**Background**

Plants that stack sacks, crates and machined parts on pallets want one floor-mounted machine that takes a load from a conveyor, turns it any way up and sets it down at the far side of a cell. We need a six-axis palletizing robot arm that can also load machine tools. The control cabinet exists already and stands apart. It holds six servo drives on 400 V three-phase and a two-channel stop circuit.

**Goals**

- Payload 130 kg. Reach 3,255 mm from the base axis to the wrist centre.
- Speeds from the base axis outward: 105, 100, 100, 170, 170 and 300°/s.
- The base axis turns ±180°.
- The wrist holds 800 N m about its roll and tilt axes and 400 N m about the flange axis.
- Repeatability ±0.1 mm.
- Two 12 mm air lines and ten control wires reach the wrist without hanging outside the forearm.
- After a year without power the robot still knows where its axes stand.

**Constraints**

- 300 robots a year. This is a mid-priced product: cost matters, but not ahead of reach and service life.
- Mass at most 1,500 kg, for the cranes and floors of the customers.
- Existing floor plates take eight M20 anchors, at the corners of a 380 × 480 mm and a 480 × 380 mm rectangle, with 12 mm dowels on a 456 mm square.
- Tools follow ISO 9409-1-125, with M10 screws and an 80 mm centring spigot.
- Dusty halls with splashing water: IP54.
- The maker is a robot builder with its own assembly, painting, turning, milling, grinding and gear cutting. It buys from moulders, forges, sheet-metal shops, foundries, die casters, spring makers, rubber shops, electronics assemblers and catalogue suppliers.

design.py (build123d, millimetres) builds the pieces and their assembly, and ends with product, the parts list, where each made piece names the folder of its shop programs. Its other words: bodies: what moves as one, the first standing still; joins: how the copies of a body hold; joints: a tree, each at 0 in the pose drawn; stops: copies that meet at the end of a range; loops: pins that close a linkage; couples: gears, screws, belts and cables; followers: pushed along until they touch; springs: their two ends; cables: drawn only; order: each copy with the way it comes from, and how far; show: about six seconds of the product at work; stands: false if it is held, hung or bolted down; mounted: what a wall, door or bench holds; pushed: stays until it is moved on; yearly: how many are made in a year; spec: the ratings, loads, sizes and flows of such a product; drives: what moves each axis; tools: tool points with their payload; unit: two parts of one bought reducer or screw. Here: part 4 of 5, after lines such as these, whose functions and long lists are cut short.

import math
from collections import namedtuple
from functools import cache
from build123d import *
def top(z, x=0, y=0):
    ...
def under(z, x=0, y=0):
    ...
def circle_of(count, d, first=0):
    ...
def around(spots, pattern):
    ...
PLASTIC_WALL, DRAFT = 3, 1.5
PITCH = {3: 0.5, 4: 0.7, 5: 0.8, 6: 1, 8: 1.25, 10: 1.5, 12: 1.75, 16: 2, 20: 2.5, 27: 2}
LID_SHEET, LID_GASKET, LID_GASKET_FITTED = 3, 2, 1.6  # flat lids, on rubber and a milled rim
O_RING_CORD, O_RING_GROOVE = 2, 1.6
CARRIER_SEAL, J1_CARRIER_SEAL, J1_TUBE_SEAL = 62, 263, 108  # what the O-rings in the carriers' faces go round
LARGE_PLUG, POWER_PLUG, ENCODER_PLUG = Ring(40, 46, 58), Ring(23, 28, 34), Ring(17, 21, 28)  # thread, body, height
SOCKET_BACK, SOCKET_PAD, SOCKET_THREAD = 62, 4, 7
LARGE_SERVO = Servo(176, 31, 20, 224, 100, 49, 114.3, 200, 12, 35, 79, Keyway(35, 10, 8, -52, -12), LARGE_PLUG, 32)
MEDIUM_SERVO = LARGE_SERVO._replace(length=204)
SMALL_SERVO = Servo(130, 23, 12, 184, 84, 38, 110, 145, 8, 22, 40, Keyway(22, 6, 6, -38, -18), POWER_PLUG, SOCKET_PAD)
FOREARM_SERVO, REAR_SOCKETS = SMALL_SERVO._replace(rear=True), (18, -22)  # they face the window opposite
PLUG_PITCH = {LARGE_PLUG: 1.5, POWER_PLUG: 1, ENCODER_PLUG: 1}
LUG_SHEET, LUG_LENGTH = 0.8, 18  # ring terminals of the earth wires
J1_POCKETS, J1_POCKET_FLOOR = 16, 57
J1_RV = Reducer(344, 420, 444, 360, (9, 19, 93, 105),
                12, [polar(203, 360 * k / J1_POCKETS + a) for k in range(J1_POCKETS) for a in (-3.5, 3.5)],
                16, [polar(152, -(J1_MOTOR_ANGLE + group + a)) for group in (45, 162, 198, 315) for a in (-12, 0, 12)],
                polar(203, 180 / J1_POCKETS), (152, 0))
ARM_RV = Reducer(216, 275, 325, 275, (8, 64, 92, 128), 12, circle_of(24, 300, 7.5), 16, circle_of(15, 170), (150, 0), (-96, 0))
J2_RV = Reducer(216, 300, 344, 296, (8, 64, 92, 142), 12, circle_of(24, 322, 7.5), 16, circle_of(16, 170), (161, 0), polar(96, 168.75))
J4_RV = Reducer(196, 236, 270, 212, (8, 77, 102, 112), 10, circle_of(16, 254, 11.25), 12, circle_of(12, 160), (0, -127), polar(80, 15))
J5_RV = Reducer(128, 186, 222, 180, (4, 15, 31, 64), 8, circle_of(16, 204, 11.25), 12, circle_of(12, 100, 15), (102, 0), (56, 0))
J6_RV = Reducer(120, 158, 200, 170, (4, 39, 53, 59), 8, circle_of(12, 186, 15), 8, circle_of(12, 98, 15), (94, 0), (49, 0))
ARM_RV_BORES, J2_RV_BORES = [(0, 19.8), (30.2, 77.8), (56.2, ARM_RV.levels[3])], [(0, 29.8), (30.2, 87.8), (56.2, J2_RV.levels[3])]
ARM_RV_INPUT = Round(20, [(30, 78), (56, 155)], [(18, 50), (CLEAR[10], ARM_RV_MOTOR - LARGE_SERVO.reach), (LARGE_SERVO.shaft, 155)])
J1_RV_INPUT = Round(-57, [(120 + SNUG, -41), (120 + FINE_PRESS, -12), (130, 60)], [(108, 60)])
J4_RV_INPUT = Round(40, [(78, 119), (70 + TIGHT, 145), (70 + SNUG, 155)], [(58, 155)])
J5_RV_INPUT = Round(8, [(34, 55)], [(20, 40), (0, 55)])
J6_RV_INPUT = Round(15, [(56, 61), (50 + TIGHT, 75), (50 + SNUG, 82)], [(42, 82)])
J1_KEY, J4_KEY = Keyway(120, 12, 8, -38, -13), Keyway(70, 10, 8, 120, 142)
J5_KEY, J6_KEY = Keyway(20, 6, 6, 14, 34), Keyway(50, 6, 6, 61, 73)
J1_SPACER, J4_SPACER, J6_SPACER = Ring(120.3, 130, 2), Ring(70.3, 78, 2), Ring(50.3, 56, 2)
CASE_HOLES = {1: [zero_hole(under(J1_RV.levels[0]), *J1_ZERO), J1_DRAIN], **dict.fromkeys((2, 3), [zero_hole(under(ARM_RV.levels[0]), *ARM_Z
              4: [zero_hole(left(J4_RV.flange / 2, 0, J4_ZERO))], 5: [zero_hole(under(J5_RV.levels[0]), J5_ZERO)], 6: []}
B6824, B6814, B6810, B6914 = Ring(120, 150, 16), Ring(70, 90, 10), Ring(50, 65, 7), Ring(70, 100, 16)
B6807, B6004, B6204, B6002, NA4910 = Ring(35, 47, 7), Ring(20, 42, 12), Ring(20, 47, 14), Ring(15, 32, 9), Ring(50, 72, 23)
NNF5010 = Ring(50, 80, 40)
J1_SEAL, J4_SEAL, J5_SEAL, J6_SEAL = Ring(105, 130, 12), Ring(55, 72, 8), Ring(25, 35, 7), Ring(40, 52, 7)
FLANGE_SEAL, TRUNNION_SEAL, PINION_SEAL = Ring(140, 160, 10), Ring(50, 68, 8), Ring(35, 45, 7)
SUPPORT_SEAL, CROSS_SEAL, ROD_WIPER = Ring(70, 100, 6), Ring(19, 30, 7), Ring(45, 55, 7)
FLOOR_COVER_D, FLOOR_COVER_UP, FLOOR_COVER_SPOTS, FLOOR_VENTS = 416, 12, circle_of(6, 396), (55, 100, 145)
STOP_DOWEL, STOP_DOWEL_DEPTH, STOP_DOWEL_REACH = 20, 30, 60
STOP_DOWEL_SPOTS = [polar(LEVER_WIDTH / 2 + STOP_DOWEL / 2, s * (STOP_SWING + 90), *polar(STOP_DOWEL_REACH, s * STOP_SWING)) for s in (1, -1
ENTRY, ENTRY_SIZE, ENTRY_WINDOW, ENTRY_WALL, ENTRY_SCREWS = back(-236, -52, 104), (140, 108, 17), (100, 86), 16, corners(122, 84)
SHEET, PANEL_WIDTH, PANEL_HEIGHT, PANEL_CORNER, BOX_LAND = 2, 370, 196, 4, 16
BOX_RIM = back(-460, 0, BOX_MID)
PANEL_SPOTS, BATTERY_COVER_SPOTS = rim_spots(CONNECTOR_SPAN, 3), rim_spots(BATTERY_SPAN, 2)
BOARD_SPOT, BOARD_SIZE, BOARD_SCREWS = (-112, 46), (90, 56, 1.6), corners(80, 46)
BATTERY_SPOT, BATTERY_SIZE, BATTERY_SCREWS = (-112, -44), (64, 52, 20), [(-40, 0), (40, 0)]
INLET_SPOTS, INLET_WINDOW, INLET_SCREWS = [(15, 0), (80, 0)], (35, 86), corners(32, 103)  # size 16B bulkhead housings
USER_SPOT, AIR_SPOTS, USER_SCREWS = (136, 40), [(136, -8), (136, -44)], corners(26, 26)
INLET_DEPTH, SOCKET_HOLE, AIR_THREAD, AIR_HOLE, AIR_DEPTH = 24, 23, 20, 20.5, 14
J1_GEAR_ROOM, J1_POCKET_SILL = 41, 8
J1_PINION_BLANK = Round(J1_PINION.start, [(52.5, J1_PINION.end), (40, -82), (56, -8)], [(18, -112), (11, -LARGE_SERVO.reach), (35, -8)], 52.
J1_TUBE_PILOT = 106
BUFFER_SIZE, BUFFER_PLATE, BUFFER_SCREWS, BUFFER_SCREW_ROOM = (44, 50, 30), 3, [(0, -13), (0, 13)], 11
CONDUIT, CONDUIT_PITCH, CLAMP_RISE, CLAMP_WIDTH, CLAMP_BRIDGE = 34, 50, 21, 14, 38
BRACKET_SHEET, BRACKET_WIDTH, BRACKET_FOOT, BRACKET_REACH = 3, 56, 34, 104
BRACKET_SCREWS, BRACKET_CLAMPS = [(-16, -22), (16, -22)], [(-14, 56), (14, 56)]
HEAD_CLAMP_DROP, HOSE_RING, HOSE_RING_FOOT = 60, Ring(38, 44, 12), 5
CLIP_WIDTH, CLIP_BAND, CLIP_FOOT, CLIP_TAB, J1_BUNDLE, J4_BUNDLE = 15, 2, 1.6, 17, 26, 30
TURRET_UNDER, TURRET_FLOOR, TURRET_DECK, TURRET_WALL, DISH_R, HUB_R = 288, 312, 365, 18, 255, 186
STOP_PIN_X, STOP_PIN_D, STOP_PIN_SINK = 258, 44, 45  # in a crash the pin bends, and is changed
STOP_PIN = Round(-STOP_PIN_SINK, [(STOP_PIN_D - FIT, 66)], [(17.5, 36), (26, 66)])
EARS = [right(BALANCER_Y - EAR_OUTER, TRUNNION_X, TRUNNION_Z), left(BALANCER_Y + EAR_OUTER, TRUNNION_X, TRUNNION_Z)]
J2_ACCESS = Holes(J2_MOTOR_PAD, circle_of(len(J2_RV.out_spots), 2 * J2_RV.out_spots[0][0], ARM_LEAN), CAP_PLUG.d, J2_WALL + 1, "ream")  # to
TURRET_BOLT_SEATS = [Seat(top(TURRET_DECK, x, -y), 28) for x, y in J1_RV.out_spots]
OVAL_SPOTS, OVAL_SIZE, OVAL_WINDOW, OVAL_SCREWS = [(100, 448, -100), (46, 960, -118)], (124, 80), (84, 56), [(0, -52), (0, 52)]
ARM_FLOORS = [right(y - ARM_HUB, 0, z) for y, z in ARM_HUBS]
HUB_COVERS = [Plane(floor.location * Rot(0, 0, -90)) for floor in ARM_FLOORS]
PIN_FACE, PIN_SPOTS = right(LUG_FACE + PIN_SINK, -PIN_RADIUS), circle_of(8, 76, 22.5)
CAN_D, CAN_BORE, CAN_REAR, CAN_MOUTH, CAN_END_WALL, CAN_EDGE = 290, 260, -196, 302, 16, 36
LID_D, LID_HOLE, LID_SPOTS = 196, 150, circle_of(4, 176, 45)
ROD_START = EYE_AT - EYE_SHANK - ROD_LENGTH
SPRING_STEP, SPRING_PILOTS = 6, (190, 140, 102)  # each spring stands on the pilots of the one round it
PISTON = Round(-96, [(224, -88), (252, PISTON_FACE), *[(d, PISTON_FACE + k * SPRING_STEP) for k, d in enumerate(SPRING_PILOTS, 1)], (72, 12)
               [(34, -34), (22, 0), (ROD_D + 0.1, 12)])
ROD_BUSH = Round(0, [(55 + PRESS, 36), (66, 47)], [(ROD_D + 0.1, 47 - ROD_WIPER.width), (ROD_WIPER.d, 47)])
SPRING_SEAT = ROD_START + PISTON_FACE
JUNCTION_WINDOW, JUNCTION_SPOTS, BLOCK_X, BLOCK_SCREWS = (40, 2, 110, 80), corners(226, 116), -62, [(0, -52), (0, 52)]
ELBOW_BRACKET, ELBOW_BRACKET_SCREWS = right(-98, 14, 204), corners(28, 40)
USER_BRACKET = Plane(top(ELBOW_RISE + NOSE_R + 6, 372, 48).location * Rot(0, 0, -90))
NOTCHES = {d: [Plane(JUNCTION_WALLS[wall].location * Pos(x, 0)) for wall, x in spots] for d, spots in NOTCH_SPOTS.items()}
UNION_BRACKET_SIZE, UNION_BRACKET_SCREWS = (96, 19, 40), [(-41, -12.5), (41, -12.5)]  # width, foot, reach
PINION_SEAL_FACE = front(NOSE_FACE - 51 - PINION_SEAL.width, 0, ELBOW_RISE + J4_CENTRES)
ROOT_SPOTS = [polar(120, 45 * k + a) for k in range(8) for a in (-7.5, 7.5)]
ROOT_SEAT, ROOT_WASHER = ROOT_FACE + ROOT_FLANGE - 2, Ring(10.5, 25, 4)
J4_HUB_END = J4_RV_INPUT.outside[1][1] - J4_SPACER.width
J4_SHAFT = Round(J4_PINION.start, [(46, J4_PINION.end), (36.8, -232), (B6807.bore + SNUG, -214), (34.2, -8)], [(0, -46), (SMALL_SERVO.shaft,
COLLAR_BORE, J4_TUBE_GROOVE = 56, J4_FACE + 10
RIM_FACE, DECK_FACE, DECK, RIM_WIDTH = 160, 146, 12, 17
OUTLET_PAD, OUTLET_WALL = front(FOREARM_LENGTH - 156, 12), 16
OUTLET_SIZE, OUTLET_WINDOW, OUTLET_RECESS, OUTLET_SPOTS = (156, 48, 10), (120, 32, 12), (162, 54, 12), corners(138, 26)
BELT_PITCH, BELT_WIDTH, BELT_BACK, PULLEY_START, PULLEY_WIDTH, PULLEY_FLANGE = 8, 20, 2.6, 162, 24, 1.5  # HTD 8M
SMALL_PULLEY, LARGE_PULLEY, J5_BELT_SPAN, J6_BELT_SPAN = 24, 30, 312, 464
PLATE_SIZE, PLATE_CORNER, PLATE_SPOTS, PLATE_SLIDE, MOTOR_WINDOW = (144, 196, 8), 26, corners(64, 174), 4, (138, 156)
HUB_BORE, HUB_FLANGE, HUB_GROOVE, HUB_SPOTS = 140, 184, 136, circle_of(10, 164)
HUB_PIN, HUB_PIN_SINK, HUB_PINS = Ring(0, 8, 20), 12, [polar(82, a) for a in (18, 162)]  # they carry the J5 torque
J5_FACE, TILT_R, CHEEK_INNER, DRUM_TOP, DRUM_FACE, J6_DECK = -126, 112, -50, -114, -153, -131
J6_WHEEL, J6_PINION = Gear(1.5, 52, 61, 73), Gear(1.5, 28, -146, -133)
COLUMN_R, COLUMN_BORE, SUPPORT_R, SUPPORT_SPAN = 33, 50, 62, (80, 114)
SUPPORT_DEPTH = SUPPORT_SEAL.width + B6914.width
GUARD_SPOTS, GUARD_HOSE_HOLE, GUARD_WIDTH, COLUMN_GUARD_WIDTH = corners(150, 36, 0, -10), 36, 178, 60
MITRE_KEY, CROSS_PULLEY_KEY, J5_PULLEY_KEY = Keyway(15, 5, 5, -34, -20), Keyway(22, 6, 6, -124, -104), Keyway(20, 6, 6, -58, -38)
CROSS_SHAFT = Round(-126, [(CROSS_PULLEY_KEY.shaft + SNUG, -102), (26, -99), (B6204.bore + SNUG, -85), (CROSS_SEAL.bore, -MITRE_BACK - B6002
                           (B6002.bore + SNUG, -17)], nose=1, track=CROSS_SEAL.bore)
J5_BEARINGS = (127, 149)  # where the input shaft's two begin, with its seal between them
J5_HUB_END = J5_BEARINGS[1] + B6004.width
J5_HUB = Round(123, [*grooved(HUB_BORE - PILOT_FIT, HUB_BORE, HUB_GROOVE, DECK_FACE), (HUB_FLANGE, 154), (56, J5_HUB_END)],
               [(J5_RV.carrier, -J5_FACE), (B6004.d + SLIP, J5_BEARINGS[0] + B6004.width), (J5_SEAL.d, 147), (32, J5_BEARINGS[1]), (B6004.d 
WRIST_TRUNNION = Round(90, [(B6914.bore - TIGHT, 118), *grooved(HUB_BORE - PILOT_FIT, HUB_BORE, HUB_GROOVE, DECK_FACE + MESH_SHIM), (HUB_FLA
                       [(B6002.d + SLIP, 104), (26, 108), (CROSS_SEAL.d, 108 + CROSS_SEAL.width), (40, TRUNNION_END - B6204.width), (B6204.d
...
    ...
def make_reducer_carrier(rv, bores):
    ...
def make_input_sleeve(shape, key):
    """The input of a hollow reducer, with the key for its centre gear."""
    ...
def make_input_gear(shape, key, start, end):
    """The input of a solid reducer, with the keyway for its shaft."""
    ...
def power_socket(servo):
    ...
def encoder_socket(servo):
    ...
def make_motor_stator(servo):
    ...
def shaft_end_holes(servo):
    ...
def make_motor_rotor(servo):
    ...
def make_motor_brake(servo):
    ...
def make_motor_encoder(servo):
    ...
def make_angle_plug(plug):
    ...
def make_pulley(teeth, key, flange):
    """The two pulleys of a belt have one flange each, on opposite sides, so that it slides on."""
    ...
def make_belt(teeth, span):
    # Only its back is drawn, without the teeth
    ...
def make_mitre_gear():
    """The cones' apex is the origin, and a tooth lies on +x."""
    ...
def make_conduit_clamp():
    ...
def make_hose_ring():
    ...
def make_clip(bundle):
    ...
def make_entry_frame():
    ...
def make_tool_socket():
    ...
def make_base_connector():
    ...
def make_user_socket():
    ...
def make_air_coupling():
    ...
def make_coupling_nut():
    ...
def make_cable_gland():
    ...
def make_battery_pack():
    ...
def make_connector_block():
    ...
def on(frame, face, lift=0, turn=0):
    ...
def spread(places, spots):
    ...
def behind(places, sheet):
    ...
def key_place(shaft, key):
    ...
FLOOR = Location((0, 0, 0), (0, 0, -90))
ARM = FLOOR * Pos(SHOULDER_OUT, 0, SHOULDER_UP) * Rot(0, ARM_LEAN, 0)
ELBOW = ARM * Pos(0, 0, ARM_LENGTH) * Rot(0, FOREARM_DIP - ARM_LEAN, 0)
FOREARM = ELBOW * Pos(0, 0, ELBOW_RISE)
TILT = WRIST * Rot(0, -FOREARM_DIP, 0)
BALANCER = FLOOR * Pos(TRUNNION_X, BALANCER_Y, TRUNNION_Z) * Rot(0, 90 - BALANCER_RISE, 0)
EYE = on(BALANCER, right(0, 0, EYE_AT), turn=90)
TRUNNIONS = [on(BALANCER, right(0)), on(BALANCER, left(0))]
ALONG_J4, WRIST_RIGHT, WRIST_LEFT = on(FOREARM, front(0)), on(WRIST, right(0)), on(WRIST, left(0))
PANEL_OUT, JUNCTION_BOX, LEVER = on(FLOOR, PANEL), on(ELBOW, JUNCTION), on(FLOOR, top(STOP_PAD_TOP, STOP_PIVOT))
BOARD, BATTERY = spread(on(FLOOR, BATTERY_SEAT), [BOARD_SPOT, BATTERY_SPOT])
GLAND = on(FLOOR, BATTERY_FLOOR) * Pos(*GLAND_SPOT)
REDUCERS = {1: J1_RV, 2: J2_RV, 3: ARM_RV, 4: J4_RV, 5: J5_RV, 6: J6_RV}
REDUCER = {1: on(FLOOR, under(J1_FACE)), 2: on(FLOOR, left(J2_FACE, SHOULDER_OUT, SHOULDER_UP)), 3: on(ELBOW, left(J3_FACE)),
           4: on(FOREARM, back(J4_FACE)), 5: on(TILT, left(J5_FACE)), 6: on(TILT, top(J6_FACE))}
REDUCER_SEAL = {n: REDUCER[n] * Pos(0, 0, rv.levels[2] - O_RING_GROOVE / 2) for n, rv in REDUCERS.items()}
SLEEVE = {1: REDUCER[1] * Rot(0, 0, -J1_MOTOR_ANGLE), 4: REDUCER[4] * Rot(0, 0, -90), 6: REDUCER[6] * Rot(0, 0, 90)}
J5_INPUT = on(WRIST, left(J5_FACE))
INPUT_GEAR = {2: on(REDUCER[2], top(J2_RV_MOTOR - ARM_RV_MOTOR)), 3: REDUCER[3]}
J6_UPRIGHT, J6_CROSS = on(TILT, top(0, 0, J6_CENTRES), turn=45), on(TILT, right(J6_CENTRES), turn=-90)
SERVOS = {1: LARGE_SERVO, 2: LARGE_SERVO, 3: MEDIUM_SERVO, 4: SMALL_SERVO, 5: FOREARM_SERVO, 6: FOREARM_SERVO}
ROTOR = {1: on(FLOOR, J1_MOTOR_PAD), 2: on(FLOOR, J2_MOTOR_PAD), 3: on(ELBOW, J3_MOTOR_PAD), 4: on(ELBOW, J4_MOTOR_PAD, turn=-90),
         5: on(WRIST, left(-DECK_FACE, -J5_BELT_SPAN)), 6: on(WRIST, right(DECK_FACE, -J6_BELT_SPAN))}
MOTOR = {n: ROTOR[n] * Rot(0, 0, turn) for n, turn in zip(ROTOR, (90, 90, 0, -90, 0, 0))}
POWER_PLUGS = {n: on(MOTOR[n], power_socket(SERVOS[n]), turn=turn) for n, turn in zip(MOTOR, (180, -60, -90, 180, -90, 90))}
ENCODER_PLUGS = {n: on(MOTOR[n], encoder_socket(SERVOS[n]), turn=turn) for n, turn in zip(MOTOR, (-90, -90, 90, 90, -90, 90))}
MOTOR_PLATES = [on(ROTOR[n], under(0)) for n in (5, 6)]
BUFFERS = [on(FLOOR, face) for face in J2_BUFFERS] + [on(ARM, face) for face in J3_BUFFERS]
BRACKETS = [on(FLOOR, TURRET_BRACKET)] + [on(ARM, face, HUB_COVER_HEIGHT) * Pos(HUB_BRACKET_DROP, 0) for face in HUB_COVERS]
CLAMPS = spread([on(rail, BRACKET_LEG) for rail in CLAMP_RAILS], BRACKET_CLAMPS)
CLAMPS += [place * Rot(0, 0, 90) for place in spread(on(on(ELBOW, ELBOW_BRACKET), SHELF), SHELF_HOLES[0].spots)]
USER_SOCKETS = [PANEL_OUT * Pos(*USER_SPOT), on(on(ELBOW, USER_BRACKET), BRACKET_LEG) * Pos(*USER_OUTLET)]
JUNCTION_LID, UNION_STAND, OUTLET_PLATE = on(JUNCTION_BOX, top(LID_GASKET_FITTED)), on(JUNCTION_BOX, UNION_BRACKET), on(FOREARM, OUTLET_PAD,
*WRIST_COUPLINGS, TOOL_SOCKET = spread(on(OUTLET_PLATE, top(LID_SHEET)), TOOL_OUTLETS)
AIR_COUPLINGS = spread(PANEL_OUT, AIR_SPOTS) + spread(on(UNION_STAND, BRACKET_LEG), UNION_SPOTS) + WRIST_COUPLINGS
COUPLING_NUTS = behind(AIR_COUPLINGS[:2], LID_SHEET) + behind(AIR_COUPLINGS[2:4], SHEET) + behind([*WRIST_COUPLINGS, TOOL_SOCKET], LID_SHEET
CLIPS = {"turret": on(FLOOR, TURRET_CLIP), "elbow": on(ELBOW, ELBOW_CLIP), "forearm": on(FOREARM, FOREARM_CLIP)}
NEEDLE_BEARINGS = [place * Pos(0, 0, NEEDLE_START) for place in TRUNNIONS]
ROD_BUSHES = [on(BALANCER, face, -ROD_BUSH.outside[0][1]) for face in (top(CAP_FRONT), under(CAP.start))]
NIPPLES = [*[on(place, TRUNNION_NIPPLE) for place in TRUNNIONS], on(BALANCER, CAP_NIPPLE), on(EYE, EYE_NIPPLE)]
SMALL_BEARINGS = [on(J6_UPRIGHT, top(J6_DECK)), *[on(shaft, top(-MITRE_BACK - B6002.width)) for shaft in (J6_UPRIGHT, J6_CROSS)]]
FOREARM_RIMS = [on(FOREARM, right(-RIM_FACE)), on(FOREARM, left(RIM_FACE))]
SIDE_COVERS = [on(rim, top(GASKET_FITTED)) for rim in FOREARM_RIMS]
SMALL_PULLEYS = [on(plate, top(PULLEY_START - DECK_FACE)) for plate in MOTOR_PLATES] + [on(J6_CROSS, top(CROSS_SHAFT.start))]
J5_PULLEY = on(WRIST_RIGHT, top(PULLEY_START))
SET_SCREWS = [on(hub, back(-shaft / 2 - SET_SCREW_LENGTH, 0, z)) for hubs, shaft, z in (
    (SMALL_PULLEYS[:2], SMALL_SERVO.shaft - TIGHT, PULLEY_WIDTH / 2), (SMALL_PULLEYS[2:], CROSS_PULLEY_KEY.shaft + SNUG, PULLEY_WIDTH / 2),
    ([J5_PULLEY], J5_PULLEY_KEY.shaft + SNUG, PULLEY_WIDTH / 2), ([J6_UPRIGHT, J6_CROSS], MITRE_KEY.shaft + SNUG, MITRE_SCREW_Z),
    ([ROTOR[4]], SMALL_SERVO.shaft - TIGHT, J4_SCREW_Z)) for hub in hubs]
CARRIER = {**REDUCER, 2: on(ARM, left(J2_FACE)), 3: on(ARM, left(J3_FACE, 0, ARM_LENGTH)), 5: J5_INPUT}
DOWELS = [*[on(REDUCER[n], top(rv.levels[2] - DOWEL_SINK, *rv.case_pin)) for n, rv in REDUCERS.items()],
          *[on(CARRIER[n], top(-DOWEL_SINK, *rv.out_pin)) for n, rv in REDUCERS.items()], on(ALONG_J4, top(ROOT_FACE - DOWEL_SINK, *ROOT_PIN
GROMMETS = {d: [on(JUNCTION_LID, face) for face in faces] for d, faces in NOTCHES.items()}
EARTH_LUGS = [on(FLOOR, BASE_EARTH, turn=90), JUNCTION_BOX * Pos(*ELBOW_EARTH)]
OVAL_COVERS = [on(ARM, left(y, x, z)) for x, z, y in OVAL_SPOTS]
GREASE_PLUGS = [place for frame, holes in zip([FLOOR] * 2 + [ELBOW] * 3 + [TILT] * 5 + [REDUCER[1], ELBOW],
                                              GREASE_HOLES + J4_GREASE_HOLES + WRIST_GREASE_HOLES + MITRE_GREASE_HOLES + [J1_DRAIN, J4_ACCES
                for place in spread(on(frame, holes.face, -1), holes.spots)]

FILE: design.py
# Each set of screws: size, length, the body it is on, and the places of the heads
Screws = namedtuple("Screws", "d length body places")


def through(frame, holes):
    """The heads of the screws that pass through these holes."""
    return spread(on(frame, holes.face, -holes.head[1] if holes.head else 0), holes.spots)


def case_screws(n, length, body, level=None):
    rv = REDUCERS[n]
    return Screws(rv.case_bolt, length, body, spread(on(REDUCER[n], under(level or rv.levels[1])), rv.case_spots))


def motor_screws(n, length, body):
    servo = SERVOS[n]
    return Screws(servo.bolt, length, body, spread(on(MOTOR[n], top(servo.plate)), circle_of(4, servo.circle, 45)))


SCREWS = {
    "floor cover": Screws(6, 12, "base", spread(on(FLOOR, under(FLOOR_COVER_UP), SHEET), FLOOR_COVER_SPOTS)),
    "connector cover": Screws(5, 12, "base", spread(PANEL_OUT, PANEL_SPOTS)),
    "battery cover": Screws(5, 12, "base", spread(PANEL_OUT, BATTERY_COVER_SPOTS)),
    "base connectors": Screws(4, 10, "base", spread(on(PANEL_OUT, top(5)), around(INLET_SPOTS, INLET_SCREWS))),
    "base socket": Screws(3, 8, "base", spread(on(USER_SOCKETS[0], top(3)), USER_SCREWS)),
    "board": Screws(3, 6, "base", spread(on(BOARD, top(BOARD_SIZE[2])), BOARD_SCREWS)),
    "battery": Screws(3, 8, "base", spread(on(BATTERY, top(4)), BATTERY_SCREWS)),
    **{f"{body} earth": Screws(5, 8, body, [on(lug, top(LUG_SHEET))]) for body, lug in zip(("base", "elbow"), EARTH_LUGS)},
    "entry frame": Screws(6, 25, "base", spread(on(FLOOR, ENTRY, ENTRY_SIZE[2]), ENTRY_SCREWS)),
    **{f"{body} clip": Screws(6, 12, body, [on(clip, top(CLIP_FOOT))]) for body, clip in CLIPS.items()},
    "J1 case": case_screws(1, 55, "base", J1_POCKET_FLOOR),
    "J1 tube": Screws(6, 16, "turret", through(REDUCER[1], J1_TUBE_HOLES[0])),
    "J1 output": Screws(16, 100, "turret", [on(FLOOR, seat.face) for seat in TURRET_BOLT_SEATS]),
    "J1 pinion": Screws(10, 50, "J1 rotor", [on(ROTOR[1], under(J1_PINION_BLANK.inside[0][1]))]),
    "J1 motor": motor_screws(1, 35, "turret"),
    "stop pin": Screws(16, 100, "turret", [on(FLOOR, under(TURRET_UNDER, STOP_PIN_X), STOP_PIN.inside[0][1])]),
    "J2 case": case_screws(2, 50, "turret"),
    **{f"J{n} input gear": Screws(10, 50, f"J{n} rotor", [on(INPUT_GEAR[n], under(ARM_RV_INPUT.inside[0][1]))]) for n in (2, 3)},
    "J2 motor": motor_screws(2, 35, "turret"),
    "J2 buffers": Screws(6, 12, "turret", spread([on(place, top(BUFFER_PLATE)) for place in BUFFERS[:2]], BUFFER_SCREWS)),
    "turret bracket": Screws(6, 12, "turret", spread(on(BRACKETS[0], top(BRACKET_SHEET)), BRACKET_SCREWS)),
    "turret clamps": Screws(6, 45, "turret", [on(place, top(CLAMP_BRIDGE)) for place in CLAMPS[:2]]),
    "J2 output": Screws(16, 130, "arm", through(CARRIER[2], carrier_holes(J2_RV)[0])),
    "J3 output": Screws(16, 50, "arm", spread(on(ARM, ARM_FLOORS[1]), ARM_RV.out_spots)),
    "J3 buffers": Screws(6, 12, "arm", spread([on(place, top(BUFFER_PLATE)) for place in BUFFERS[2:]], BUFFER_SCREWS)),
    "arm brackets": Screws(6, 40, "arm", spread([on(place, top(BRACKET_SHEET)) for place in BRACKETS[1:]], BRACKET_SCREWS)),
    "foot clamps": Screws(6, 45, "arm", [on(place, top(CLAMP_BRIDGE)) for place in CLAMPS[2:4]]),
    "head clamps": Screws(6, 45, "arm", [on(place, top(CLAMP_BRIDGE)) for place in CLAMPS[4:6]]),
    "oval covers": Screws(4, 10, "arm", spread([on(place, top(PLASTIC_WALL)) for place in OVAL_COVERS], OVAL_SCREWS)),
    "arm pin": Screws(6, 20, "arm", through(on(ARM, PIN_FACE), ARM_PIN_HOLES[0])),
    "piston": Screws(20, 70, "rod", [on(BALANCER, under(ROD_START + PISTON.inside[0][1]))]),
    "balancer cap": Screws(12, 40, "can", through(BALANCER, CAP_HOLES[0])),
    "balancer lid": Screws(5, 12, "can", spread(on(BALANCER, under(CAN_REAR), BRACKET_SHEET), LID_SPOTS)),
    "right trunnion": Screws(10, 60, "can", through(TRUNNIONS[0], TRUNNION_PIN_HOLES[0])),
    "left trunnion": Screws(10, 60, "can", through(TRUNNIONS[1], TRUNNION_PIN_HOLES[0])),
    "right cap": Screws(6, 12, "turret", through(on(FLOOR, EARS[0]), TRUNNION_CAP_HOLES[0])),
    "left cap": Screws(6, 12, "turret", through(on(FLOOR, EARS[1]), TRUNNION_CAP_HOLES[0])),
    "J3 case": case_screws(3, 50, "elbow"),
    "J3 motor": motor_screws(3, 35, "elbow"),
    "J4 case": case_screws(4, 45, "elbow"),
    "J4 motor": motor_screws(4, 25, "elbow"),
    "connector block": Screws(4, 10, "elbow", spread(on(JUNCTION_BOX, top(4, BLOCK_X)), BLOCK_SCREWS)),
    "union bracket": Screws(4, 10, "elbow", spread(on(UNION_STAND, top(SHEET)), UNION_BRACKET_SCREWS)),
    "junction cover": Screws(5, 12, "elbow", spread(on(JUNCTION_LID, top(PLASTIC_WALL)), JUNCTION_SPOTS)),
    "elbow bracket": Screws(6, 12, "elbow", spread(on(ELBOW, ELBOW_BRACKET, BRACKET_SHEET), ELBOW_BRACKET_SCREWS)),
    "elbow clamps": Screws(6, 45, "elbow", [on(CLAMPS[7], top(CLAMP_BRIDGE))]),
    "hose ring": Screws(6, 50, "elbow", [on(CLAMPS[6], top(CLAMP_BRIDGE + HOSE_RING_FOOT))]),
    "socket bracket": Screws(6, 12, "elbow", spread(on(ELBOW, USER_BRACKET, BRACKET_SHEET), BRACKET_SCREWS)),
    "elbow socket": Screws(3, 6, "elbow", spread(on(USER_SOCKETS[1], top(3)), USER_SCREWS)),
    "J4 output": Screws(12, 40, "forearm", through(ALONG_J4, COLLAR_HOLES[1])),
    "J4 tube": Screws(5, 12, "forearm", through(ALONG_J4, J4_TUBE_HOLES[0])),
    "forearm root": Screws(10, 40, "forearm", spread(on(ALONG_J4, top(ROOT_SEAT + ROOT_WASHER.width)), ROOT_SPOTS)),
    "outlet plate": Screws(5, 12, "forearm", spread(on(OUTLET_PLATE, top(LID_SHEET)), OUTLET_SPOTS)),
    "J5 motor": motor_screws(5, 20, "forearm"),
    "J6 motor": motor_screws(6, 20, "forearm"),
    "J5 plate": Screws(8, 20, "forearm", spread(on(MOTOR_PLATES[0], top(PLATE_SIZE[2])), PLATE_SPOTS)),
    "J6 plate": Screws(8, 20, "forearm", spread(on(MOTOR_PLATES[1], top(PLATE_SIZE[2])), PLATE_SPOTS)),
    "J5 hub": Screws(8, 25, "forearm", through(WRIST_RIGHT, J5_HUB_HOLES[0])),
    "J5 output": Screws(12, 35, "forearm", through(WRIST_RIGHT, J5_HUB_HOLES[1])),
    "wrist trunnion": Screws(8, 25, "forearm", through(WRIST_LEFT, WRIST_TRUNNION_HOLES[0])),
    "right cover": Screws(5, 25, "forearm", through(SIDE_COVERS[0], SIDE_COVER_HOLES[0])),
    "left cover": Screws(5, 25, "forearm", through(SIDE_COVERS[1], SIDE_COVER_HOLES[0])),
    "J5 case": case_screws(5, 30, "tilt"),
    "J6 case": Screws(8, 70, "tilt", through(TILT, OUTPUT_HOUSING_HOLES[0])),
    "wrist guards": Screws(4, 10, "tilt", spread(on(TILT, top(DRUM_TOP + 2 * SHEET)), GUARD_SPOTS)),
    "J6 output": Screws(8, 25, "flange", through(TILT, TOOL_FLANGE_HOLES[0])),
}


def copies(piece, places):
    return [place * piece for place in places]


def screws(d, length):
    return copies(make_screw(d, length), [place for row in SCREWS.values() if row[:2] == (d, length) for place in row.places])


if __name__ == "__main__":
    large, small = [MOTOR[1], MOTOR[2]], [MOTOR[5], MOTOR[6]]
    assembly = Compound(children=[
        FLOOR * make_base(),  # Base-1
        on(FLOOR, under(FLOOR_COVER_UP)) * make_floor_cover(),  # Floor cover-1
        PANEL_OUT * make_connector_cover(),  # Connector cover-1
        on(FLOOR, BOX_RIM) * make_connector_gasket(),  # Connector gasket-1
        on(FLOOR, BOX_RIM, LID_GASKET_FITTED) * make_battery_cover(),  # Battery cover-1
        on(FLOOR, BOX_RIM) * make_battery_gasket(),  # Battery gasket-1
        *copies(make_base_connector(), spread(PANEL_OUT, INLET_SPOTS)),  # Base connector
        *copies(make_user_socket(), USER_SOCKETS),  # User socket
        *copies(make_air_coupling(), AIR_COUPLINGS),  # Air coupling
        *copies(make_coupling_nut(), COUPLING_NUTS),  # Coupling nut
        TOOL_SOCKET * make_tool_socket(),  # Tool socket-1
        on(FLOOR, ENTRY) * make_entry_frame(),  # Cable gland frame-1
        CLIPS["turret"] * make_clip(J1_BUNDLE),  # Small cable clamp-1
        *copies(make_clip(J4_BUNDLE), [CLIPS["elbow"], CLIPS["forearm"]]),  # Large cable clamp
        GLAND * make_cable_gland(),  # Cable gland-1
        BOARD * make_battery_board(),  # Battery board-1
        BATTERY * make_battery_pack(),  # Battery pack-1
        on(LEVER, top(0.1)) * make_stop_lever(),  # Stop lever-1
        LEVER * make_shoulder_screw(),  # Shoulder screw-1
        *copies(make_stop_dowel(), spread(on(LEVER, top(-STOP_DOWEL_DEPTH)), STOP_DOWEL_SPOTS)),  # Stop dowel
        REDUCER[1] * make_reducer_case(1, J1_POCKETS),  # J1 reducer case-1
        REDUCER[1] * make_reducer_carrier(J1_RV, [(130.2, 60.2), (J1_TUBE_PILOT, 105)]),  # J1 reducer carrier-1
        SLEEVE[1] * make_input_sleeve(J1_RV_INPUT, J1_KEY),  # J1 reducer input-1
        REDUCER_SEAL[1] * make_o_ring(J1_RV.spigot),  # J1 O ring-1
        SLEEVE[1] * make_j1_centre_gear(),  # J1 centre gear-1
        on(SLEEVE[1], top(-J1_GEAR_ROOM)) * make_j1_gear_spacer(),  # J1 gear spacer-1
        on(SLEEVE[1], top(J1_RV_INPUT.start)) * make_inner_ring(B6824),  # Bearing 6824 inner-1
        on(SLEEVE[1], top(J1_RV_INPUT.start)) * make_outer_ring(B6824),  # Bearing 6824 outer-1
        on(SLEEVE[1], top(J1_RV_INPUT.start - 1 - J1_SEAL.width)) * make_lip_seal(J1_SEAL),  # J1 seal-1
        REDUCER[1] * make_j1_cable_tube(),  # J1 cable tube-1
        ROTOR[1] * make_j1_pinion(),  # J1 pinion-1
        FLOOR * make_turret(),  # Turret-1
        on(FLOOR, under(TURRET_UNDER, STOP_PIN_X)) * make_stop_pin(),  # Stop pin-1
        *copies(make_motor_stator(LARGE_SERVO), large),  # Large motor stator
        *copies(make_motor_rotor(LARGE_SERVO), [ROTOR[1], ROTOR[2]]),  # Large motor rotor
        *copies(make_motor_brake(LARGE_SERVO), large),  # Large motor brake
        *copies(make_motor_encoder(LARGE_SERVO), large),  # Large motor encoder
        MOTOR[3] * make_motor_stator(MEDIUM_SERVO),  # Elbow motor stator-1
        ROTOR[3] * make_motor_rotor(MEDIUM_SERVO),  # Elbow motor rotor-1
        MOTOR[3] * make_motor_brake(MEDIUM_SERVO),  # Elbow motor brake-1
        MOTOR[3] * make_motor_encoder(MEDIUM_SERVO),  # Elbow motor encoder-1
        MOTOR[4] * make_motor_stator(SMALL_SERVO),  # Wrist motor stator-1
        ROTOR[4] * make_motor_rotor(SMALL_SERVO),  # Wrist motor rotor-1
        MOTOR[4] * make_motor_brake(SMALL_SERVO),  # Wrist motor brake-1
        MOTOR[4] * make_motor_encoder(SMALL_SERVO),  # Wrist motor encoder-1
        *copies(make_motor_stator(FOREARM_SERVO), small),  # Forearm motor stator
        *copies(make_motor_rotor(FOREARM_SERVO), [ROTOR[5], ROTOR[6]]),  # Forearm motor rotor
        *copies(make_motor_brake(FOREARM_SERVO), small),  # Forearm motor brake
        *copies(make_motor_encoder(FOREARM_SERVO), small),  # Forearm motor encoder
        *copies(make_o_ring(LARGE_SERVO.pilot), [on(MOTOR[n], top(O_RING_GROOVE / 2)) for n in (1, 2, 3)]),  # Large motor O ring
        on(MOTOR[4], top(O_RING_GROOVE / 2)) * make_o_ring(SMALL_SERVO.pilot),  # Wrist motor O ring-1
        *copies(make_angle_plug(LARGE_PLUG), [POWER_PLUGS[n] for n in (1, 2, 3)]),  # Large power plug
        *copies(make_angle_plug(POWER_PLUG), [POWER_PLUGS[n] for n in (4, 5, 6)]),  # Power plug
        *copies(make_angle_plug(ENCODER_PLUG), ENCODER_PLUGS.values()),  # Encoder plug
        REDUCER[2] * make_reducer_case(2),  # Shoulder reducer case-1
        CARRIER[2] * make_reducer_carrier(J2_RV, J2_RV_BORES),  # Shoulder reducer carrier-1
        INPUT_GEAR[2] * make_input_gear(ARM_RV_INPUT, LARGE_SERVO.key, 105, 155),  # Shoulder reducer input-1
        REDUCER[3] * make_reducer_case(3),  # Arm reducer case-1
        CARRIER[3] * make_reducer_carrier(ARM_RV, ARM_RV_BORES),  # Arm reducer carrier-1
        INPUT_GEAR[3] * make_input_gear(ARM_RV_INPUT, LARGE_SERVO.key, 105, 155),  # Arm reducer input-1
        REDUCER_SEAL[2] * make_o_ring(J2_RV.spigot),  # Shoulder O ring-1
        REDUCER_SEAL[3] * make_o_ring(ARM_RV.spigot),  # Arm O ring-1
        on(REDUCER[1], top(J1_RV.levels[3] - O_RING_GROOVE / 2)) * make_o_ring(J1_TUBE_SEAL),  # J1 tube O ring-1
        on(CARRIER[1], top(O_RING_GROOVE / 2)) * make_o_ring(J1_CARRIER_SEAL),  # J1 carrier O ring-1
        *copies(make_sealing_cap(), spread(on(FLOOR, J2_ACCESS.face, -1), J2_ACCESS.spots)),  # Sealing cap
        *copies(make_o_ring(CARRIER_SEAL), [on(CARRIER[n], top(O_RING_GROOVE / 2)) for n in (4, 5, 6)]),  # Carrier O ring
        on(ALONG_J4, top(J4_TUBE_GROOVE + 0.75 * O_RING_CORD)) * make_radial_o_ring(COLLAR_BORE),  # J4 tube O ring-1
        *copies(make_radial_o_ring(HUB_BORE), [on(side, top(HUB_GROOVE + 0.75 * O_RING_CORD)) for side in (WRIST_RIGHT, WRIST_LEFT)]),  # Hub O ring
        on(ELBOW, PINION_SEAL_FACE) * make_lip_seal(PINION_SEAL),  # Pinion seal-1
        *copies(make_earth_lug(), EARTH_LUGS),  # Earth lug
        *copies(make_clinch_nut(3), behind(spread(USER_SOCKETS[0], USER_SCREWS), LID_SHEET)),  # Clinch nut M3
        *copies(make_clinch_nut(4), behind(spread(PANEL_OUT, around(INLET_SPOTS, INLET_SCREWS)), LID_SHEET)),  # Clinch nut M4
        *copies(make_clinch_nut(6), behind(CLAMPS, BRACKET_SHEET)),  # Clinch nut M6
        *copies(make_dowel(), DOWELS),  # Dowel
        *copies(make_grease_plug(), GREASE_PLUGS),  # Grease plug
        *copies(make_grease_nipple(), NIPPLES),  # Grease nipple
        *copies(make_buffer(), [on(place, top(BUFFER_PLATE)) for place in BUFFERS]),  # Buffer
        *copies(make_buffer_plate(), BUFFERS),  # Buffer plate
        ARM * make_lower_arm(),  # Lower arm-1
        *copies(make_hub_cover(), [on(ARM, face) for face in HUB_COVERS]),  # Hub cover
        *copies(make_oval_cover(), OVAL_COVERS),  # Oval cover
        *copies(make_conduit_bracket(), BRACKETS[:2]),  # Conduit bracket
        BRACKETS[2] * make_head_bracket(),  # Head bracket-1
        *copies(make_conduit_clamp(), CLAMPS),  # Conduit clamp
        on(CLAMPS[6], top(CLAMP_BRIDGE)) * make_hose_ring(),  # Hose ring-1
        BALANCER * make_balancer_can(),  # Balancer can-1
        BALANCER * make_balancer_cap(),  # Balancer cap-1
        on(BALANCER, under(CAN_REAR)) * make_balancer_lid(),  # Balancer lid-1
        *copies(make_rod_bush(), ROD_BUSHES),  # Rod bush
        *copies(make_lip_seal(ROD_WIPER), [on(bush, top(ROD_BUSH.inside[0][1])) for bush in ROD_BUSHES]),  # Rod wiper
        on(BALANCER, top(ROD_START)) * make_balancer_rod(),  # Balancer rod-1
        on(BALANCER, top(ROD_START)) * make_balancer_piston(),  # Balancer piston-1
        on(BALANCER, top(SPRING_SEAT)) * make_outer_spring(),  # Outer spring-1
        on(BALANCER, top(SPRING_SEAT + SPRING_STEP)) * make_middle_spring(),  # Middle spring-1
        on(BALANCER, top(SPRING_SEAT + 2 * SPRING_STEP)) * make_inner_spring(),  # Inner spring-1
        EYE * make_rod_eye(),  # Rod eye-1
        on(EYE, top(NNF5010.width / 2)) * make_circlip(),  # Circlip-1
        on(EYE, top(-NNF5010.width / 2)) * make_inner_ring(NNF5010),  # Bearing NNF5010 inner-1
        on(EYE, top(-NNF5010.width / 2)) * make_outer_ring(NNF5010),  # Bearing NNF5010 outer-1
        *copies(make_inner_ring(NA4910), NEEDLE_BEARINGS),  # Bearing NA4910 inner
        *copies(make_outer_ring(NA4910), NEEDLE_BEARINGS),  # Bearing NA4910 outer
        *copies(make_thrust_washer(), TRUNNIONS),  # Thrust washer
        *copies(make_trunnion_pin(), TRUNNIONS),  # Trunnion pin
        *copies(make_trunnion_cap(), [on(FLOOR, ear) for ear in EARS]),  # Trunnion cap
        *copies(make_lip_seal(TRUNNION_SEAL), [on(on(FLOOR, ear), under(TRUNNION_SEAL.width)) for ear in EARS]),  # Trunnion seal
        on(ARM, PIN_FACE) * make_arm_pin(),  # Arm pin-1
        on(EYE, under(-NNF5010.width / 2)) * make_pin_spacer(),  # Pin spacer-1
        ELBOW * make_elbow_housing(),  # Elbow housing-1
        on(ELBOW, ELBOW_BRACKET) * make_elbow_bracket(),  # Elbow bracket-1
        on(ELBOW, USER_BRACKET) * make_socket_bracket(),  # Socket bracket-1
        on(JUNCTION_BOX, top(0, BLOCK_X)) * make_connector_block(),  # Connector block-1
        UNION_STAND * make_union_bracket(),  # Union bracket-1
        JUNCTION_BOX * make_junction_gasket(),  # Junction gasket-1
        JUNCTION_LID * make_junction_cover(),  # Junction cover-1
        *copies(make_grommet(7), GROMMETS[7]),  # Small grommet
        *copies(make_grommet(10), GROMMETS[10]),  # Medium grommet
        GROMMETS[13][0] * make_grommet(13),  # Large grommet-1
        *copies(make_grommet(AIR_THREAD), GROMMETS[AIR_THREAD]),  # Union grommet
        *copies(make_grommet(CONDUIT), GROMMETS[CONDUIT]),  # Conduit grommet
        REDUCER[4] * make_reducer_case(4),  # J4 reducer case-1
        REDUCER[4] * make_reducer_carrier(J4_RV, [(58, J4_RV_INPUT.start - 0.2), (78.2, J4_RV.levels[3])]),  # J4 reducer carrier-1
        SLEEVE[4] * make_input_sleeve(J4_RV_INPUT, J4_KEY),  # J4 reducer input-1
        REDUCER_SEAL[4] * make_o_ring(J4_RV.spigot),  # J4 O ring-1
        SLEEVE[4] * make_j4_centre_gear(),  # J4 centre gear-1
        on(SLEEVE[4], top(J4_HUB_END)) * make_j4_gear_spacer(),  # J4 gear spacer-1
        on(SLEEVE[4], top(J4_HUB_END + J4_SPACER.width)) * make_inner_ring(B6814),  # Bearing 6814 inner-1
        on(SLEEVE[4], top(J4_HUB_END + J4_SPACER.width)) * make_outer_ring(B6814),  # Bearing 6814 outer-1
        on(SLEEVE[4], under(J4_RV_INPUT.outside[-1][1] + 1 + J4_SEAL.width)) * make_lip_seal(J4_SEAL),  # J4 seal-1
        ROTOR[4] * make_j4_pinion_shaft(),  # J4 pinion shaft-1
        on(ROTOR[4], top(J4_SHAFT.outside[1][1])) * make_inner_ring(B6807),  # Bearing 6807 inner-1
        on(ROTOR[4], top(J4_SHAFT.outside[1][1])) * make_outer_ring(B6807),  # Bearing 6807 outer-1
        ALONG_J4 * make_collar(),  # Collar-1
        ALONG_J4 * make_j4_cable_tube(),  # J4 cable tube-1
        FOREARM * make_forearm(),  # Forearm-1
        *copies(make_root_washer(), spread(on(ALONG_J4, top(ROOT_SEAT)), ROOT_SPOTS)),  # Root washer
        FOREARM * make_hose_guide(),  # Hose guide-1
        on(FOREARM, OUTLET_PAD) * make_outlet_gasket(),  # Outlet gasket-1
        OUTLET_PLATE * make_outlet_plate(),  # Outlet plate-1
        *copies(make_cover_gasket(), FOREARM_RIMS),  # Cover gasket
        *copies(make_side_cover(), SIDE_COVERS),  # Side cover
        *copies(make_motor_plate(), MOTOR_PLATES),  # Motor plate
        *copies(make_pulley(SMALL_PULLEY, SMALL_SERVO.key, 0), SMALL_PULLEYS),  # Small pulley

        J5_PULLEY * make_pulley(LARGE_PULLEY, J5_PULLEY_KEY, PULLEY_WIDTH - PULLEY_FLANGE),  # Large pulley-1
        *copies(make_set_screw(), SET_SCREWS),  # Set screw
        on(WRIST_RIGHT, top(PULLEY_START)) * make_belt(LARGE_PULLEY, J5_BELT_SPAN),  # J5 belt-1
        on(WRIST_LEFT, top(PULLEY_START)) * make_belt(SMALL_PULLEY, J6_BELT_SPAN),  # J6 belt-1
        WRIST_RIGHT * make_j5_hub(),  # J5 hub-1
        J5_INPUT * make_j5_input_shaft(),  # J5 input shaft-1
        *copies(make_inner_ring(B6004), [on(WRIST_RIGHT, top(y)) for y in J5_BEARINGS]),  # Bearing 6004 inner
        *copies(make_outer_ring(B6004), [on(WRIST_RIGHT, top(y)) for y in J5_BEARINGS]),  # Bearing 6004 outer
        on(WRIST_RIGHT, top(J5_HUB_END)) * make_shim_ring(),  # Shim washer-1
        *copies(make_hub_pin(), spread(on(WRIST_RIGHT, top(DECK_FACE - HUB_PIN_SINK)), HUB_PINS)),  # Hub dowel
        on(WRIST_RIGHT, under(J5_HUB.inside[2][1])) * make_lip_seal(J5_SEAL),  # J5 seal-1
        REDUCER[5] * make_reducer_case(5),  # J5 reducer case-1
        J5_INPUT * make_reducer_carrier(J5_RV, [(28, 7.8), (34.2, 55.2), (0, 64)]),  # J5 reducer carrier-1
        J5_INPUT * make_input_gear(J5_RV_INPUT, J5_KEY, 8, 38),  # J5 reducer input-1
        REDUCER_SEAL[5] * make_o_ring(J5_RV.spigot),  # J5 O ring-1
        TILT * make_tilt_body(),  # Tilt body-1
        on(TILT, top(DRUM_TOP), turn=180) * make_cheek_guard(),  # Cheek guard-1
        on(TILT, top(DRUM_TOP + SHEET)) * make_column_guard(),  # Column guard-1
        WRIST_LEFT * make_wrist_trunnion(),  # Wrist trunnion-1
        on(WRIST_LEFT, top(DECK_FACE)) * make_mesh_shim(),  # Mesh shim-1
        on(WRIST_LEFT, under(SUPPORT_SPAN[1])) * make_lip_seal(SUPPORT_SEAL),  # Support seal-1
        on(WRIST_LEFT, under(WRIST_TRUNNION.inside[2][1])) * make_lip_seal(CROSS_SEAL),  # Cross shaft seal-1
        on(TILT, SUPPORT_FACE, -SUPPORT_DEPTH) * make_inner_ring(B6914),  # Bearing 6914 inner-1
        on(TILT, SUPPORT_FACE, -SUPPORT_DEPTH) * make_outer_ring(B6914),  # Bearing 6914 outer-1
        J6_CROSS * make_j6_cross_shaft(),  # J6 cross shaft-1
        J6_UPRIGHT * make_j6_pinion_shaft(),  # J6 pinion shaft-1
        J6_UPRIGHT * make_j6_quill(),  # J6 quill-1
        *copies(make_mitre_gear(), [J6_UPRIGHT, J6_CROSS]),  # Mitre gear
        *copies(make_inner_ring(B6002), SMALL_BEARINGS),  # Bearing 6002 inner
        *copies(make_outer_ring(B6002), SMALL_BEARINGS),  # Bearing 6002 outer
        on(J6_CROSS, top(CROSS_SHAFT.outside[1][1])) * make_inner_ring(B6204),  # Bearing 6204 inner-1
        on(J6_CROSS, top(CROSS_SHAFT.outside[1][1])) * make_outer_ring(B6204),  # Bearing 6204 outer-1
        *copies(make_key(MITRE_KEY), [key_place(J6_UPRIGHT, MITRE_KEY), key_place(J6_CROSS, MITRE_KEY)]),  # Small key
        *copies(make_key(J5_KEY), [key_place(J5_INPUT, J5_KEY), key_place(J5_INPUT, J5_PULLEY_KEY), key_place(J6_CROSS, CROSS_PULLEY_KEY)]),  # Large key
        REDUCER[6] * make_reducer_case(6),  # J6 reducer case-1
        REDUCER[6] * make_reducer_carrier(J6_RV, [(42, 14.8), (56.2, 59)]),  # J6 reducer carrier-1
        SLEEVE[6] * make_input_sleeve(J6_RV_INPUT, J6_KEY),  # J6 reducer input-1
        REDUCER_SEAL[6] * make_o_ring(J6_RV.spigot),  # J6 O ring-1
        SLEEVE[6] * make_j6_centre_gear(),  # J6 centre gear-1
        on(SLEEVE[6], top(J6_WHEEL.end)) * make_j6_gear_spacer(),  # J6 gear spacer-1
        on(TILT, top(J6_DECK)) * make_inner_ring(B6810),  # Bearing 6810 inner-1
        on(TILT, top(J6_DECK)) * make_outer_ring(B6810),  # Bearing 6810 outer-1
        on(TILT, under(J6_DECK + B6810.width + 1 + J6_SEAL.width)) * make_lip_seal(J6_SEAL),  # J6 seal-1
        TILT * make_output_housing(),  # Output housing-1
        on(TILT, top(OUTPUT_HOUSING.start)) * make_lip_seal(FLANGE_SEAL),  # Flange seal-1
        TILT * make_tool_flange(),  # Tool flange-1
        TILT * make_j6_hose_tube(),  # J6 hose tube-1
        *screws(3, 6),  # Screw M3x6
        *screws(3, 8),  # Screw M3x8
        *screws(4, 10),  # Screw M4x10
        *screws(5, 8),  # Screw M5x8
        *screws(5, 12),  # Screw M5x12
        *screws(5, 25),  # Screw M5x25
        *screws(6, 12),  # Screw M6x12
        *screws(6, 16),  # Screw M6x16
        *screws(6, 20),  # Screw M6x20
        *screws(6, 25),  # Screw M6x25
        *screws(6, 40),  # Screw M6x40
        *screws(6, 45),  # Screw M6x45
        *screws(6, 50),  # Screw M6x50
        *screws(8, 20),  # Screw M8x20
        *screws(8, 25),  # Screw M8x25
        *screws(8, 30),  # Screw M8x30
        *screws(8, 70),  # Screw M8x70
        *screws(10, 40),  # Screw M10x40
        *screws(10, 45),  # Screw M10x45
        *screws(10, 50),  # Screw M10x50
        *screws(10, 60),  # Screw M10x60
        *screws(12, 35),  # Screw M12x35
        *screws(12, 40),  # Screw M12x40
        *screws(12, 50),  # Screw M12x50
        *screws(12, 55),  # Screw M12x55
        *screws(16, 50),  # Screw M16x50
        *screws(16, 100),  # Screw M16x100
        *screws(16, 130),  # Screw M16x130
        *screws(20, 70),  # Screw M20x70
    ])


# ======== The product

BLUE, GREY, DARK, BLACK = "#2b86ee paint", "#5b5c5e paint", "#48484a paint", "#202022 plastic"
IRON, ALUMINIUM, C45, GEAR_STEEL, MILD, SHEET_STEEL = "ductile iron", "aluminium A356", "steel C45", "case-hardening steel 16MnCr5", "mild steel S235", "steel DC01"


def point(frame, x=0, y=0, z=0):
    return [round(v, 4) for v in (frame * Pos(x, y, z)).position]


def toward(frame, x=0, y=0, z=0):
    return [round(v, 6) for v in (frame * Pos(x, y, z)).position - frame.position]


def made(material, finish, *names):
    return {name: {"folder": name.lower().replace(" ", "_"), "material": material, "finish": finish} for name in names}


def bought(name, finish, grams, material="steel", **more):
    return {"bought": name, "finish": finish, "material": material, "grams": grams, **more}


def thread(male, d, pitch, face, length):
    return {"male": male, "d": d, "pitch": pitch, "from": list(face.origin), "to": list(face.offset(length).origin)}


def tapped(table):
    return [thread(False, h.d, h.fine or PITCH[h.d], Plane(h.face.location * Pos(*spot)), -h.depth) for h in table if "tap" in h.kind for spot in h.spots]


def plug_thread(male, plug, face=Plane.XY):
    return thread(male, plug.bore, PLUG_PITCH[plug], face, SOCKET_THREAD + (not male))


def reducer_pieces(n, kind, finish, kilograms):
    name = REDUCER_NAMES[n]
    return {f"{name} reducer case": bought(kind, finish, 430 * kilograms, threads=tapped(CASE_HOLES[n])),
            f"{name} reducer carrier": bought(kind, "steel", 550 * kilograms, threads=tapped(carrier_holes(REDUCERS[n]))),
            f"{name} reducer input": bought(kind, "steel", 20 * kilograms)}


def motor_pieces(name, rating, servo, kilograms):
    kind = f"AC servo motor {rating}, 3500 rpm at most, with 24 V brake and multi-turn absolute encoder" + ", sockets at the rear" * servo.rear
    power, signal = [plug_thread(True, servo.plug, power_socket(servo))], [plug_thread(True, ENCODER_PLUG, encoder_socket(servo))]
    return {f"{name} motor stator": bought(kind, GREY, 640 * kilograms, threads=power * (not servo.rear)),
            f"{name} motor rotor": bought(kind, "steel", 250 * kilograms, threads=tapped(shaft_end_holes(servo))),
            f"{name} motor brake": bought(kind, "blackened steel", 90 * kilograms),
            f"{name} motor encoder": bought(kind, DARK, 20 * kilograms, threads=signal + power * servo.rear)}


def bearing_pieces(number, size, grams, kind="ball bearing"):
    return {f"Bearing {number} {ring}": bought(f"sealed {kind} {number} 2RS C3, {size.bore} x {size.d} x {size.width}", "steel", grams / 2) for ring in ("inner", "outer")}


def seal_piece(size, finish="black rubber"):
    return bought(f"radial shaft seal DIN 3760 {size.bore} x {size.d} x {size.width} FKM", finish, size.d / 2, "rubber FKM")


def o_ring_piece(spigot):
    return {"bought": f"ORING {o_ring_bore(spigot)}x{O_RING_CORD}", "material": "rubber NBR"}


def numbered(name, *numbers):
    return [f"{name}-{n}" for n in numbers]


def screw_names(which):
    row, rows = SCREWS[which], list(SCREWS.values())[:list(SCREWS).index(which)]
    first = 1 + sum(len(other.places) for other in rows if other[:2] == row[:2])
    return numbered(f"Screw M{row.d}x{row.length}", *range(first, first + len(row.places)))


MOTOR_NAMES = {1: ("Large", 1), 2: ("Large", 2), 3: ("Elbow", 1), 4: ("Wrist", 1), 5: ("Forearm", 1), 6: ("Forearm", 2)}
REDUCER_NAMES = {1: "J1", 2: "Shoulder", 3: "Arm", 4: "J4", 5: "J5", 6: "J6"}
POWER_PLUG_NAMES = dict(enumerate(numbered("Large power plug", 1, 2, 3) + numbered("Power plug", 1, 2, 3), 1))


def motor(n, *parts):
    return [f"{MOTOR_NAMES[n][0]} motor {part}-{MOTOR_NAMES[n][1]}" for part in parts or ("stator", "rotor", "brake", "encoder")]


def motor_case(n):
    return motor(n, "stator", "brake", "encoder") + [POWER_PLUG_NAMES[n], f"Encoder plug-{n}"]


def reducer(n, *parts):
    return [f"{REDUCER_NAMES[n]} reducer {part}-1" for part in parts or ("case", "carrier", "input")]


def bearing(number, copy=1):
    return [f"Bearing {number} inner-{copy}", f"Bearing {number} outer-{copy}"]


GROMMET_SIZES = {"Small": 7, "Medium": 10, "Large": 13, "Union": AIR_THREAD, "Conduit": CONDUIT}
GROMMET_NAMES = [f"{size} grommet-{k + 1}" for size, d in GROMMET_SIZES.items() for k in range(len(NOTCHES[d]))]
SEALING_CAPS = numbered("Sealing cap", *range(1, len(J2_ACCESS.spots) + 1))
ROOT_WASHERS = numbered("Root washer", *range(1, len(ROOT_SPOTS) + 1))
SPRINGS = {"Outer spring-1": 0, "Middle spring-1": SPRING_STEP, "Inner spring-1": 2 * SPRING_STEP}
BODIES = {
    "base": ["Base-1"],
    "lever": ["Stop lever-1"],
    "turret": ["Turret-1", *reducer(1, "carrier"), "J1 cable tube-1", "J1 seal-1", "Stop pin-1", *motor_case(1), *motor_case(2), *reducer(2, "case"),
               "Shoulder O ring-1", "J1 tube O ring-1", "J1 carrier O ring-1", "Conduit bracket-1", "Small cable clamp-1", *numbered("Grease plug", 1, 2, 3, 4), *SEALING_CAPS,
               *[f"{name}-{n}" for n in (1, 2) for name in ("Large motor O ring", "Buffer", "Buffer plate", "Conduit clamp", "Trunnion cap", "Trunnion seal")]],
    "arm": ["Lower arm-1", *reducer(2, "carrier"), *reducer(3, "carrier"), "Arm pin-1", "Pin spacer-1", *numbered("Hub cover", 1, 2), *numbered("Oval cover", 1, 2),
            *numbered("Buffer", 3, 4), *numbered("Buffer plate", 3, 4), "Conduit bracket-2", "Head bracket-1", *numbered("Conduit clamp", 3, 4, 5, 6)],
    "can": ["Balancer can-1", "Balancer cap-1", "Balancer lid-1", *SPRINGS, *numbered("Rod bush", 1, 2), *numbered("Thrust washer", 1, 2), *numbered("Trunnion pin", 1, 2),
            *numbered("Rod wiper", 1, 2), *numbered("Grease nipple", 1, 2, 3)],
    "rod": ["Balancer rod-1", "Balancer piston-1", "Rod eye-1", "Circlip-1", "Grease nipple-4"],
    "elbow": ["Elbow housing-1", *reducer(3, "case"), *reducer(4, "case"), *motor_case(3), *motor_case(4), "Arm O ring-1", "J4 O ring-1", "Large motor O ring-3",
              "Wrist motor O ring-1", "J4 seal-1", "Elbow bracket-1", "Socket bracket-1", "User socket-2", "Connector block-1", "Junction cover-1",
              *numbered("Grease plug", 5, 6, 7, 8, 16), *numbered("Conduit clamp", 7, 8), *numbered("Air coupling", 3, 4), *numbered("Coupling nut", 3, 4),
              *GROMMET_NAMES, "Junction gasket-1", "Union bracket-1", "Pinion seal-1", "Earth lug-2", "Large cable clamp-1", "Hose ring-1"],
    "forearm": ["Forearm-1", "Collar-1", "J4 cable tube-1", *reducer(4, "carrier"), *reducer(5, "carrier"), *motor_case(5), *motor_case(6), "Hose guide-1",
                "J5 belt-1", "J6 belt-1", "J5 hub-1", "J5 seal-1", "Wrist trunnion-1", *ROOT_WASHERS,
                *numbered("Side cover", 1, 2), *numbered("Cover gasket", 1, 2), *numbered("Motor plate", 1, 2),
                *numbered("Carrier O ring", 1, 2), *numbered("Hub O ring", 1, 2), "J4 tube O ring-1", "Mesh shim-1", "Cross shaft seal-1", *numbered("Hub dowel", 1, 2),
                "Large cable clamp-2", "Outlet plate-1", "Outlet gasket-1", "Tool socket-1", *numbered("Air coupling", 5, 6), *numbered("Coupling nut", 5, 6, 7)],
    "tilt": ["Tilt body-1", *reducer(5, "case"), *reducer(6, "case"), "J5 O ring-1", "J6 O ring-1", "J6 quill-1", "J6 seal-1",
             "Cheek guard-1", "Column guard-1", "Output housing-1", "Flange seal-1", "Support seal-1", *numbered("Grease plug", *range(9, 15))],
    "flange": ["Tool flange-1", "J6 hose tube-1", *reducer(6, "carrier"), "Carrier O ring-3"],
    "J1 rotor": [*motor(1, "rotor"), "J1 pinion-1"],
    "J1 input": [*reducer(1, "input"), "J1 centre gear-1", "J1 gear spacer-1"],
    "J2 rotor": [*motor(2, "rotor"), *reducer(2, "input")],
    "J3 rotor": [*motor(3, "rotor"), *reducer(3, "input")],
    "J4 rotor": [*motor(4, "rotor"), "J4 pinion shaft-1"],
    "J4 input": [*reducer(4, "input"), "J4 centre gear-1", "J4 gear spacer-1"],
    "J5 rotor": [*motor(5, "rotor"), "Small pulley-1"],
    "J5 input": [*reducer(5, "input"), "J5 input shaft-1", "Large pulley-1", "Shim washer-1", *numbered("Large key", 1, 2)],
    "J6 rotor": [*motor(6, "rotor"), "Small pulley-2"],
    "J6 cross": ["J6 cross shaft-1", "Small pulley-3", "Large key-3", "Small key-2", "Mitre gear-2"],
    "J6 upright": ["J6 pinion shaft-1", "Small key-1", "Mitre gear-1"],
    "J6 input": [*reducer(6, "input"), "J6 centre gear-1", "J6 gear spacer-1"],
}
# Each bearing, the shaft in it and the housing round it
BEARINGS = [(bearing(6824), "J1 reducer input-1", "Turret-1"), (bearing(6814), "J4 reducer input-1", "Elbow housing-1"),
            (bearing(6807), "J4 pinion shaft-1", "Elbow housing-1"), *[(bearing(6004, n), "J5 input shaft-1", "J5 hub-1") for n in (1, 2)],
            (bearing(6914), "Wrist trunnion-1", "Tilt body-1"), (bearing(6810), "J6 reducer input-1", "Tilt body-1"),
            *[(bearing(6002, n), "J6 pinion shaft-1", "J6 quill-1") for n in (1, 2)],
            *[(rings, "J6 cross shaft-1", "Wrist trunnion-1") for rings in (bearing(6002, 3), bearing(6204))],
            *[(bearing("NA4910", n), f"Trunnion pin-{n}", "Turret-1") for n in (1, 2)], (bearing("NNF5010"), "Arm pin-1", "Rod eye-1")]
RING_SEATS = [pair for rings, *seats in BEARINGS for pair in zip(rings, seats)]
# The outer rings of the gear stages slip into their seats, so that no pressing goes through the balls; retaining compound keeps them
# from creeping as the load reverses. The inner ring of the J5 support bearing floats.
BONDED_RINGS = [(ring, seat) for ring, seat in RING_SEATS if ring.startswith(tuple(f"Bearing {n} outer" for n in (6824, 6814, 6810, 6807, 6004, 6204, 6002)))]
PRESSED_RINGS = [(ring, seat) for ring, seat in RING_SEATS if (ring, seat) not in BONDED_RINGS and ring != "Bearing 6914 inner-1"]
DOWEL_HOSTS = [copy for part in ("case", "carrier") for n in REDUCERS for copy in reducer(n, part)] + ["Collar-1"]
DOWEL_SEATS = [(f"Dowel-{n}", host) for n, host in enumerate(DOWEL_HOSTS, 1)]
SET_SCREW_HUBS = [(f"Set screw-{n}", hub) for n, hub in enumerate([*numbered("Small pulley", 1, 2, 3), "Large pulley-1", *numbered("Mitre gear", 1, 2), "J4 pinion shaft-1"], 1)]
PANEL_NUTS = [*numbered("Clinch nut M3", *range(1, 5)), *numbered("Clinch nut M4", *range(1, 9))]
CLINCHED = [(nut, "Connector cover-1") for nut in PANEL_NUTS]
CLINCHED += [(f"Clinch nut M6-{2 * k + n}", host) for k, host in enumerate([*numbered("Conduit bracket", 1, 2), "Head bracket-1", "Elbow bracket-1"]) for n in (1, 2)]
BONDED = [("Hose guide-1", "Forearm-1"), ("Thrust washer-1", "Balancer can-1"), ("Thrust washer-2", "Balancer can-1"),
          *[(f"Buffer-{n}", f"Buffer plate-{n}") for n in (1, 2, 3, 4)]]
SNAPPED = [("Circlip-1", "Rod eye-1"), ("Hub O ring-1", "J5 hub-1"), ("Hub O ring-2", "Wrist trunnion-1")]
PRESSED = [("J1 seal-1", "Turret-1"), ("J4 seal-1", "Elbow housing-1"), ("J5 seal-1", "J5 hub-1"), ("J6 seal-1", "Tilt body-1"),
           ("Flange seal-1", "Output housing-1"), ("Trunnion seal-1", "Trunnion cap-1"), ("Trunnion seal-2", "Trunnion cap-2"),
           ("Rod bush-1", "Balancer cap-1"), ("Rod bush-2", "Balancer cap-1"), ("Stop dowel-1", "Base-1"), ("Stop dowel-2", "Base-1"), ("Pin spacer-1", "Arm pin-1"),
           ("J6 quill-1", "Tilt body-1"), ("J6 hose tube-1", "Tool flange-1"), ("Support seal-1", "Tilt body-1"), ("Cross shaft seal-1", "Wrist trunnion-1"),
           *[pair for n in (1, 2) for pair in ((f"Rod wiper-{n}", f"Rod bush-{n}"), (f"Hub dowel-{n}", "Forearm-1"))], *[(cap, "Turret-1") for cap in SEALING_CAPS],
           *[(f"J{n} centre gear-1", *reducer(n, "input")) for n in (1, 4, 6)]]
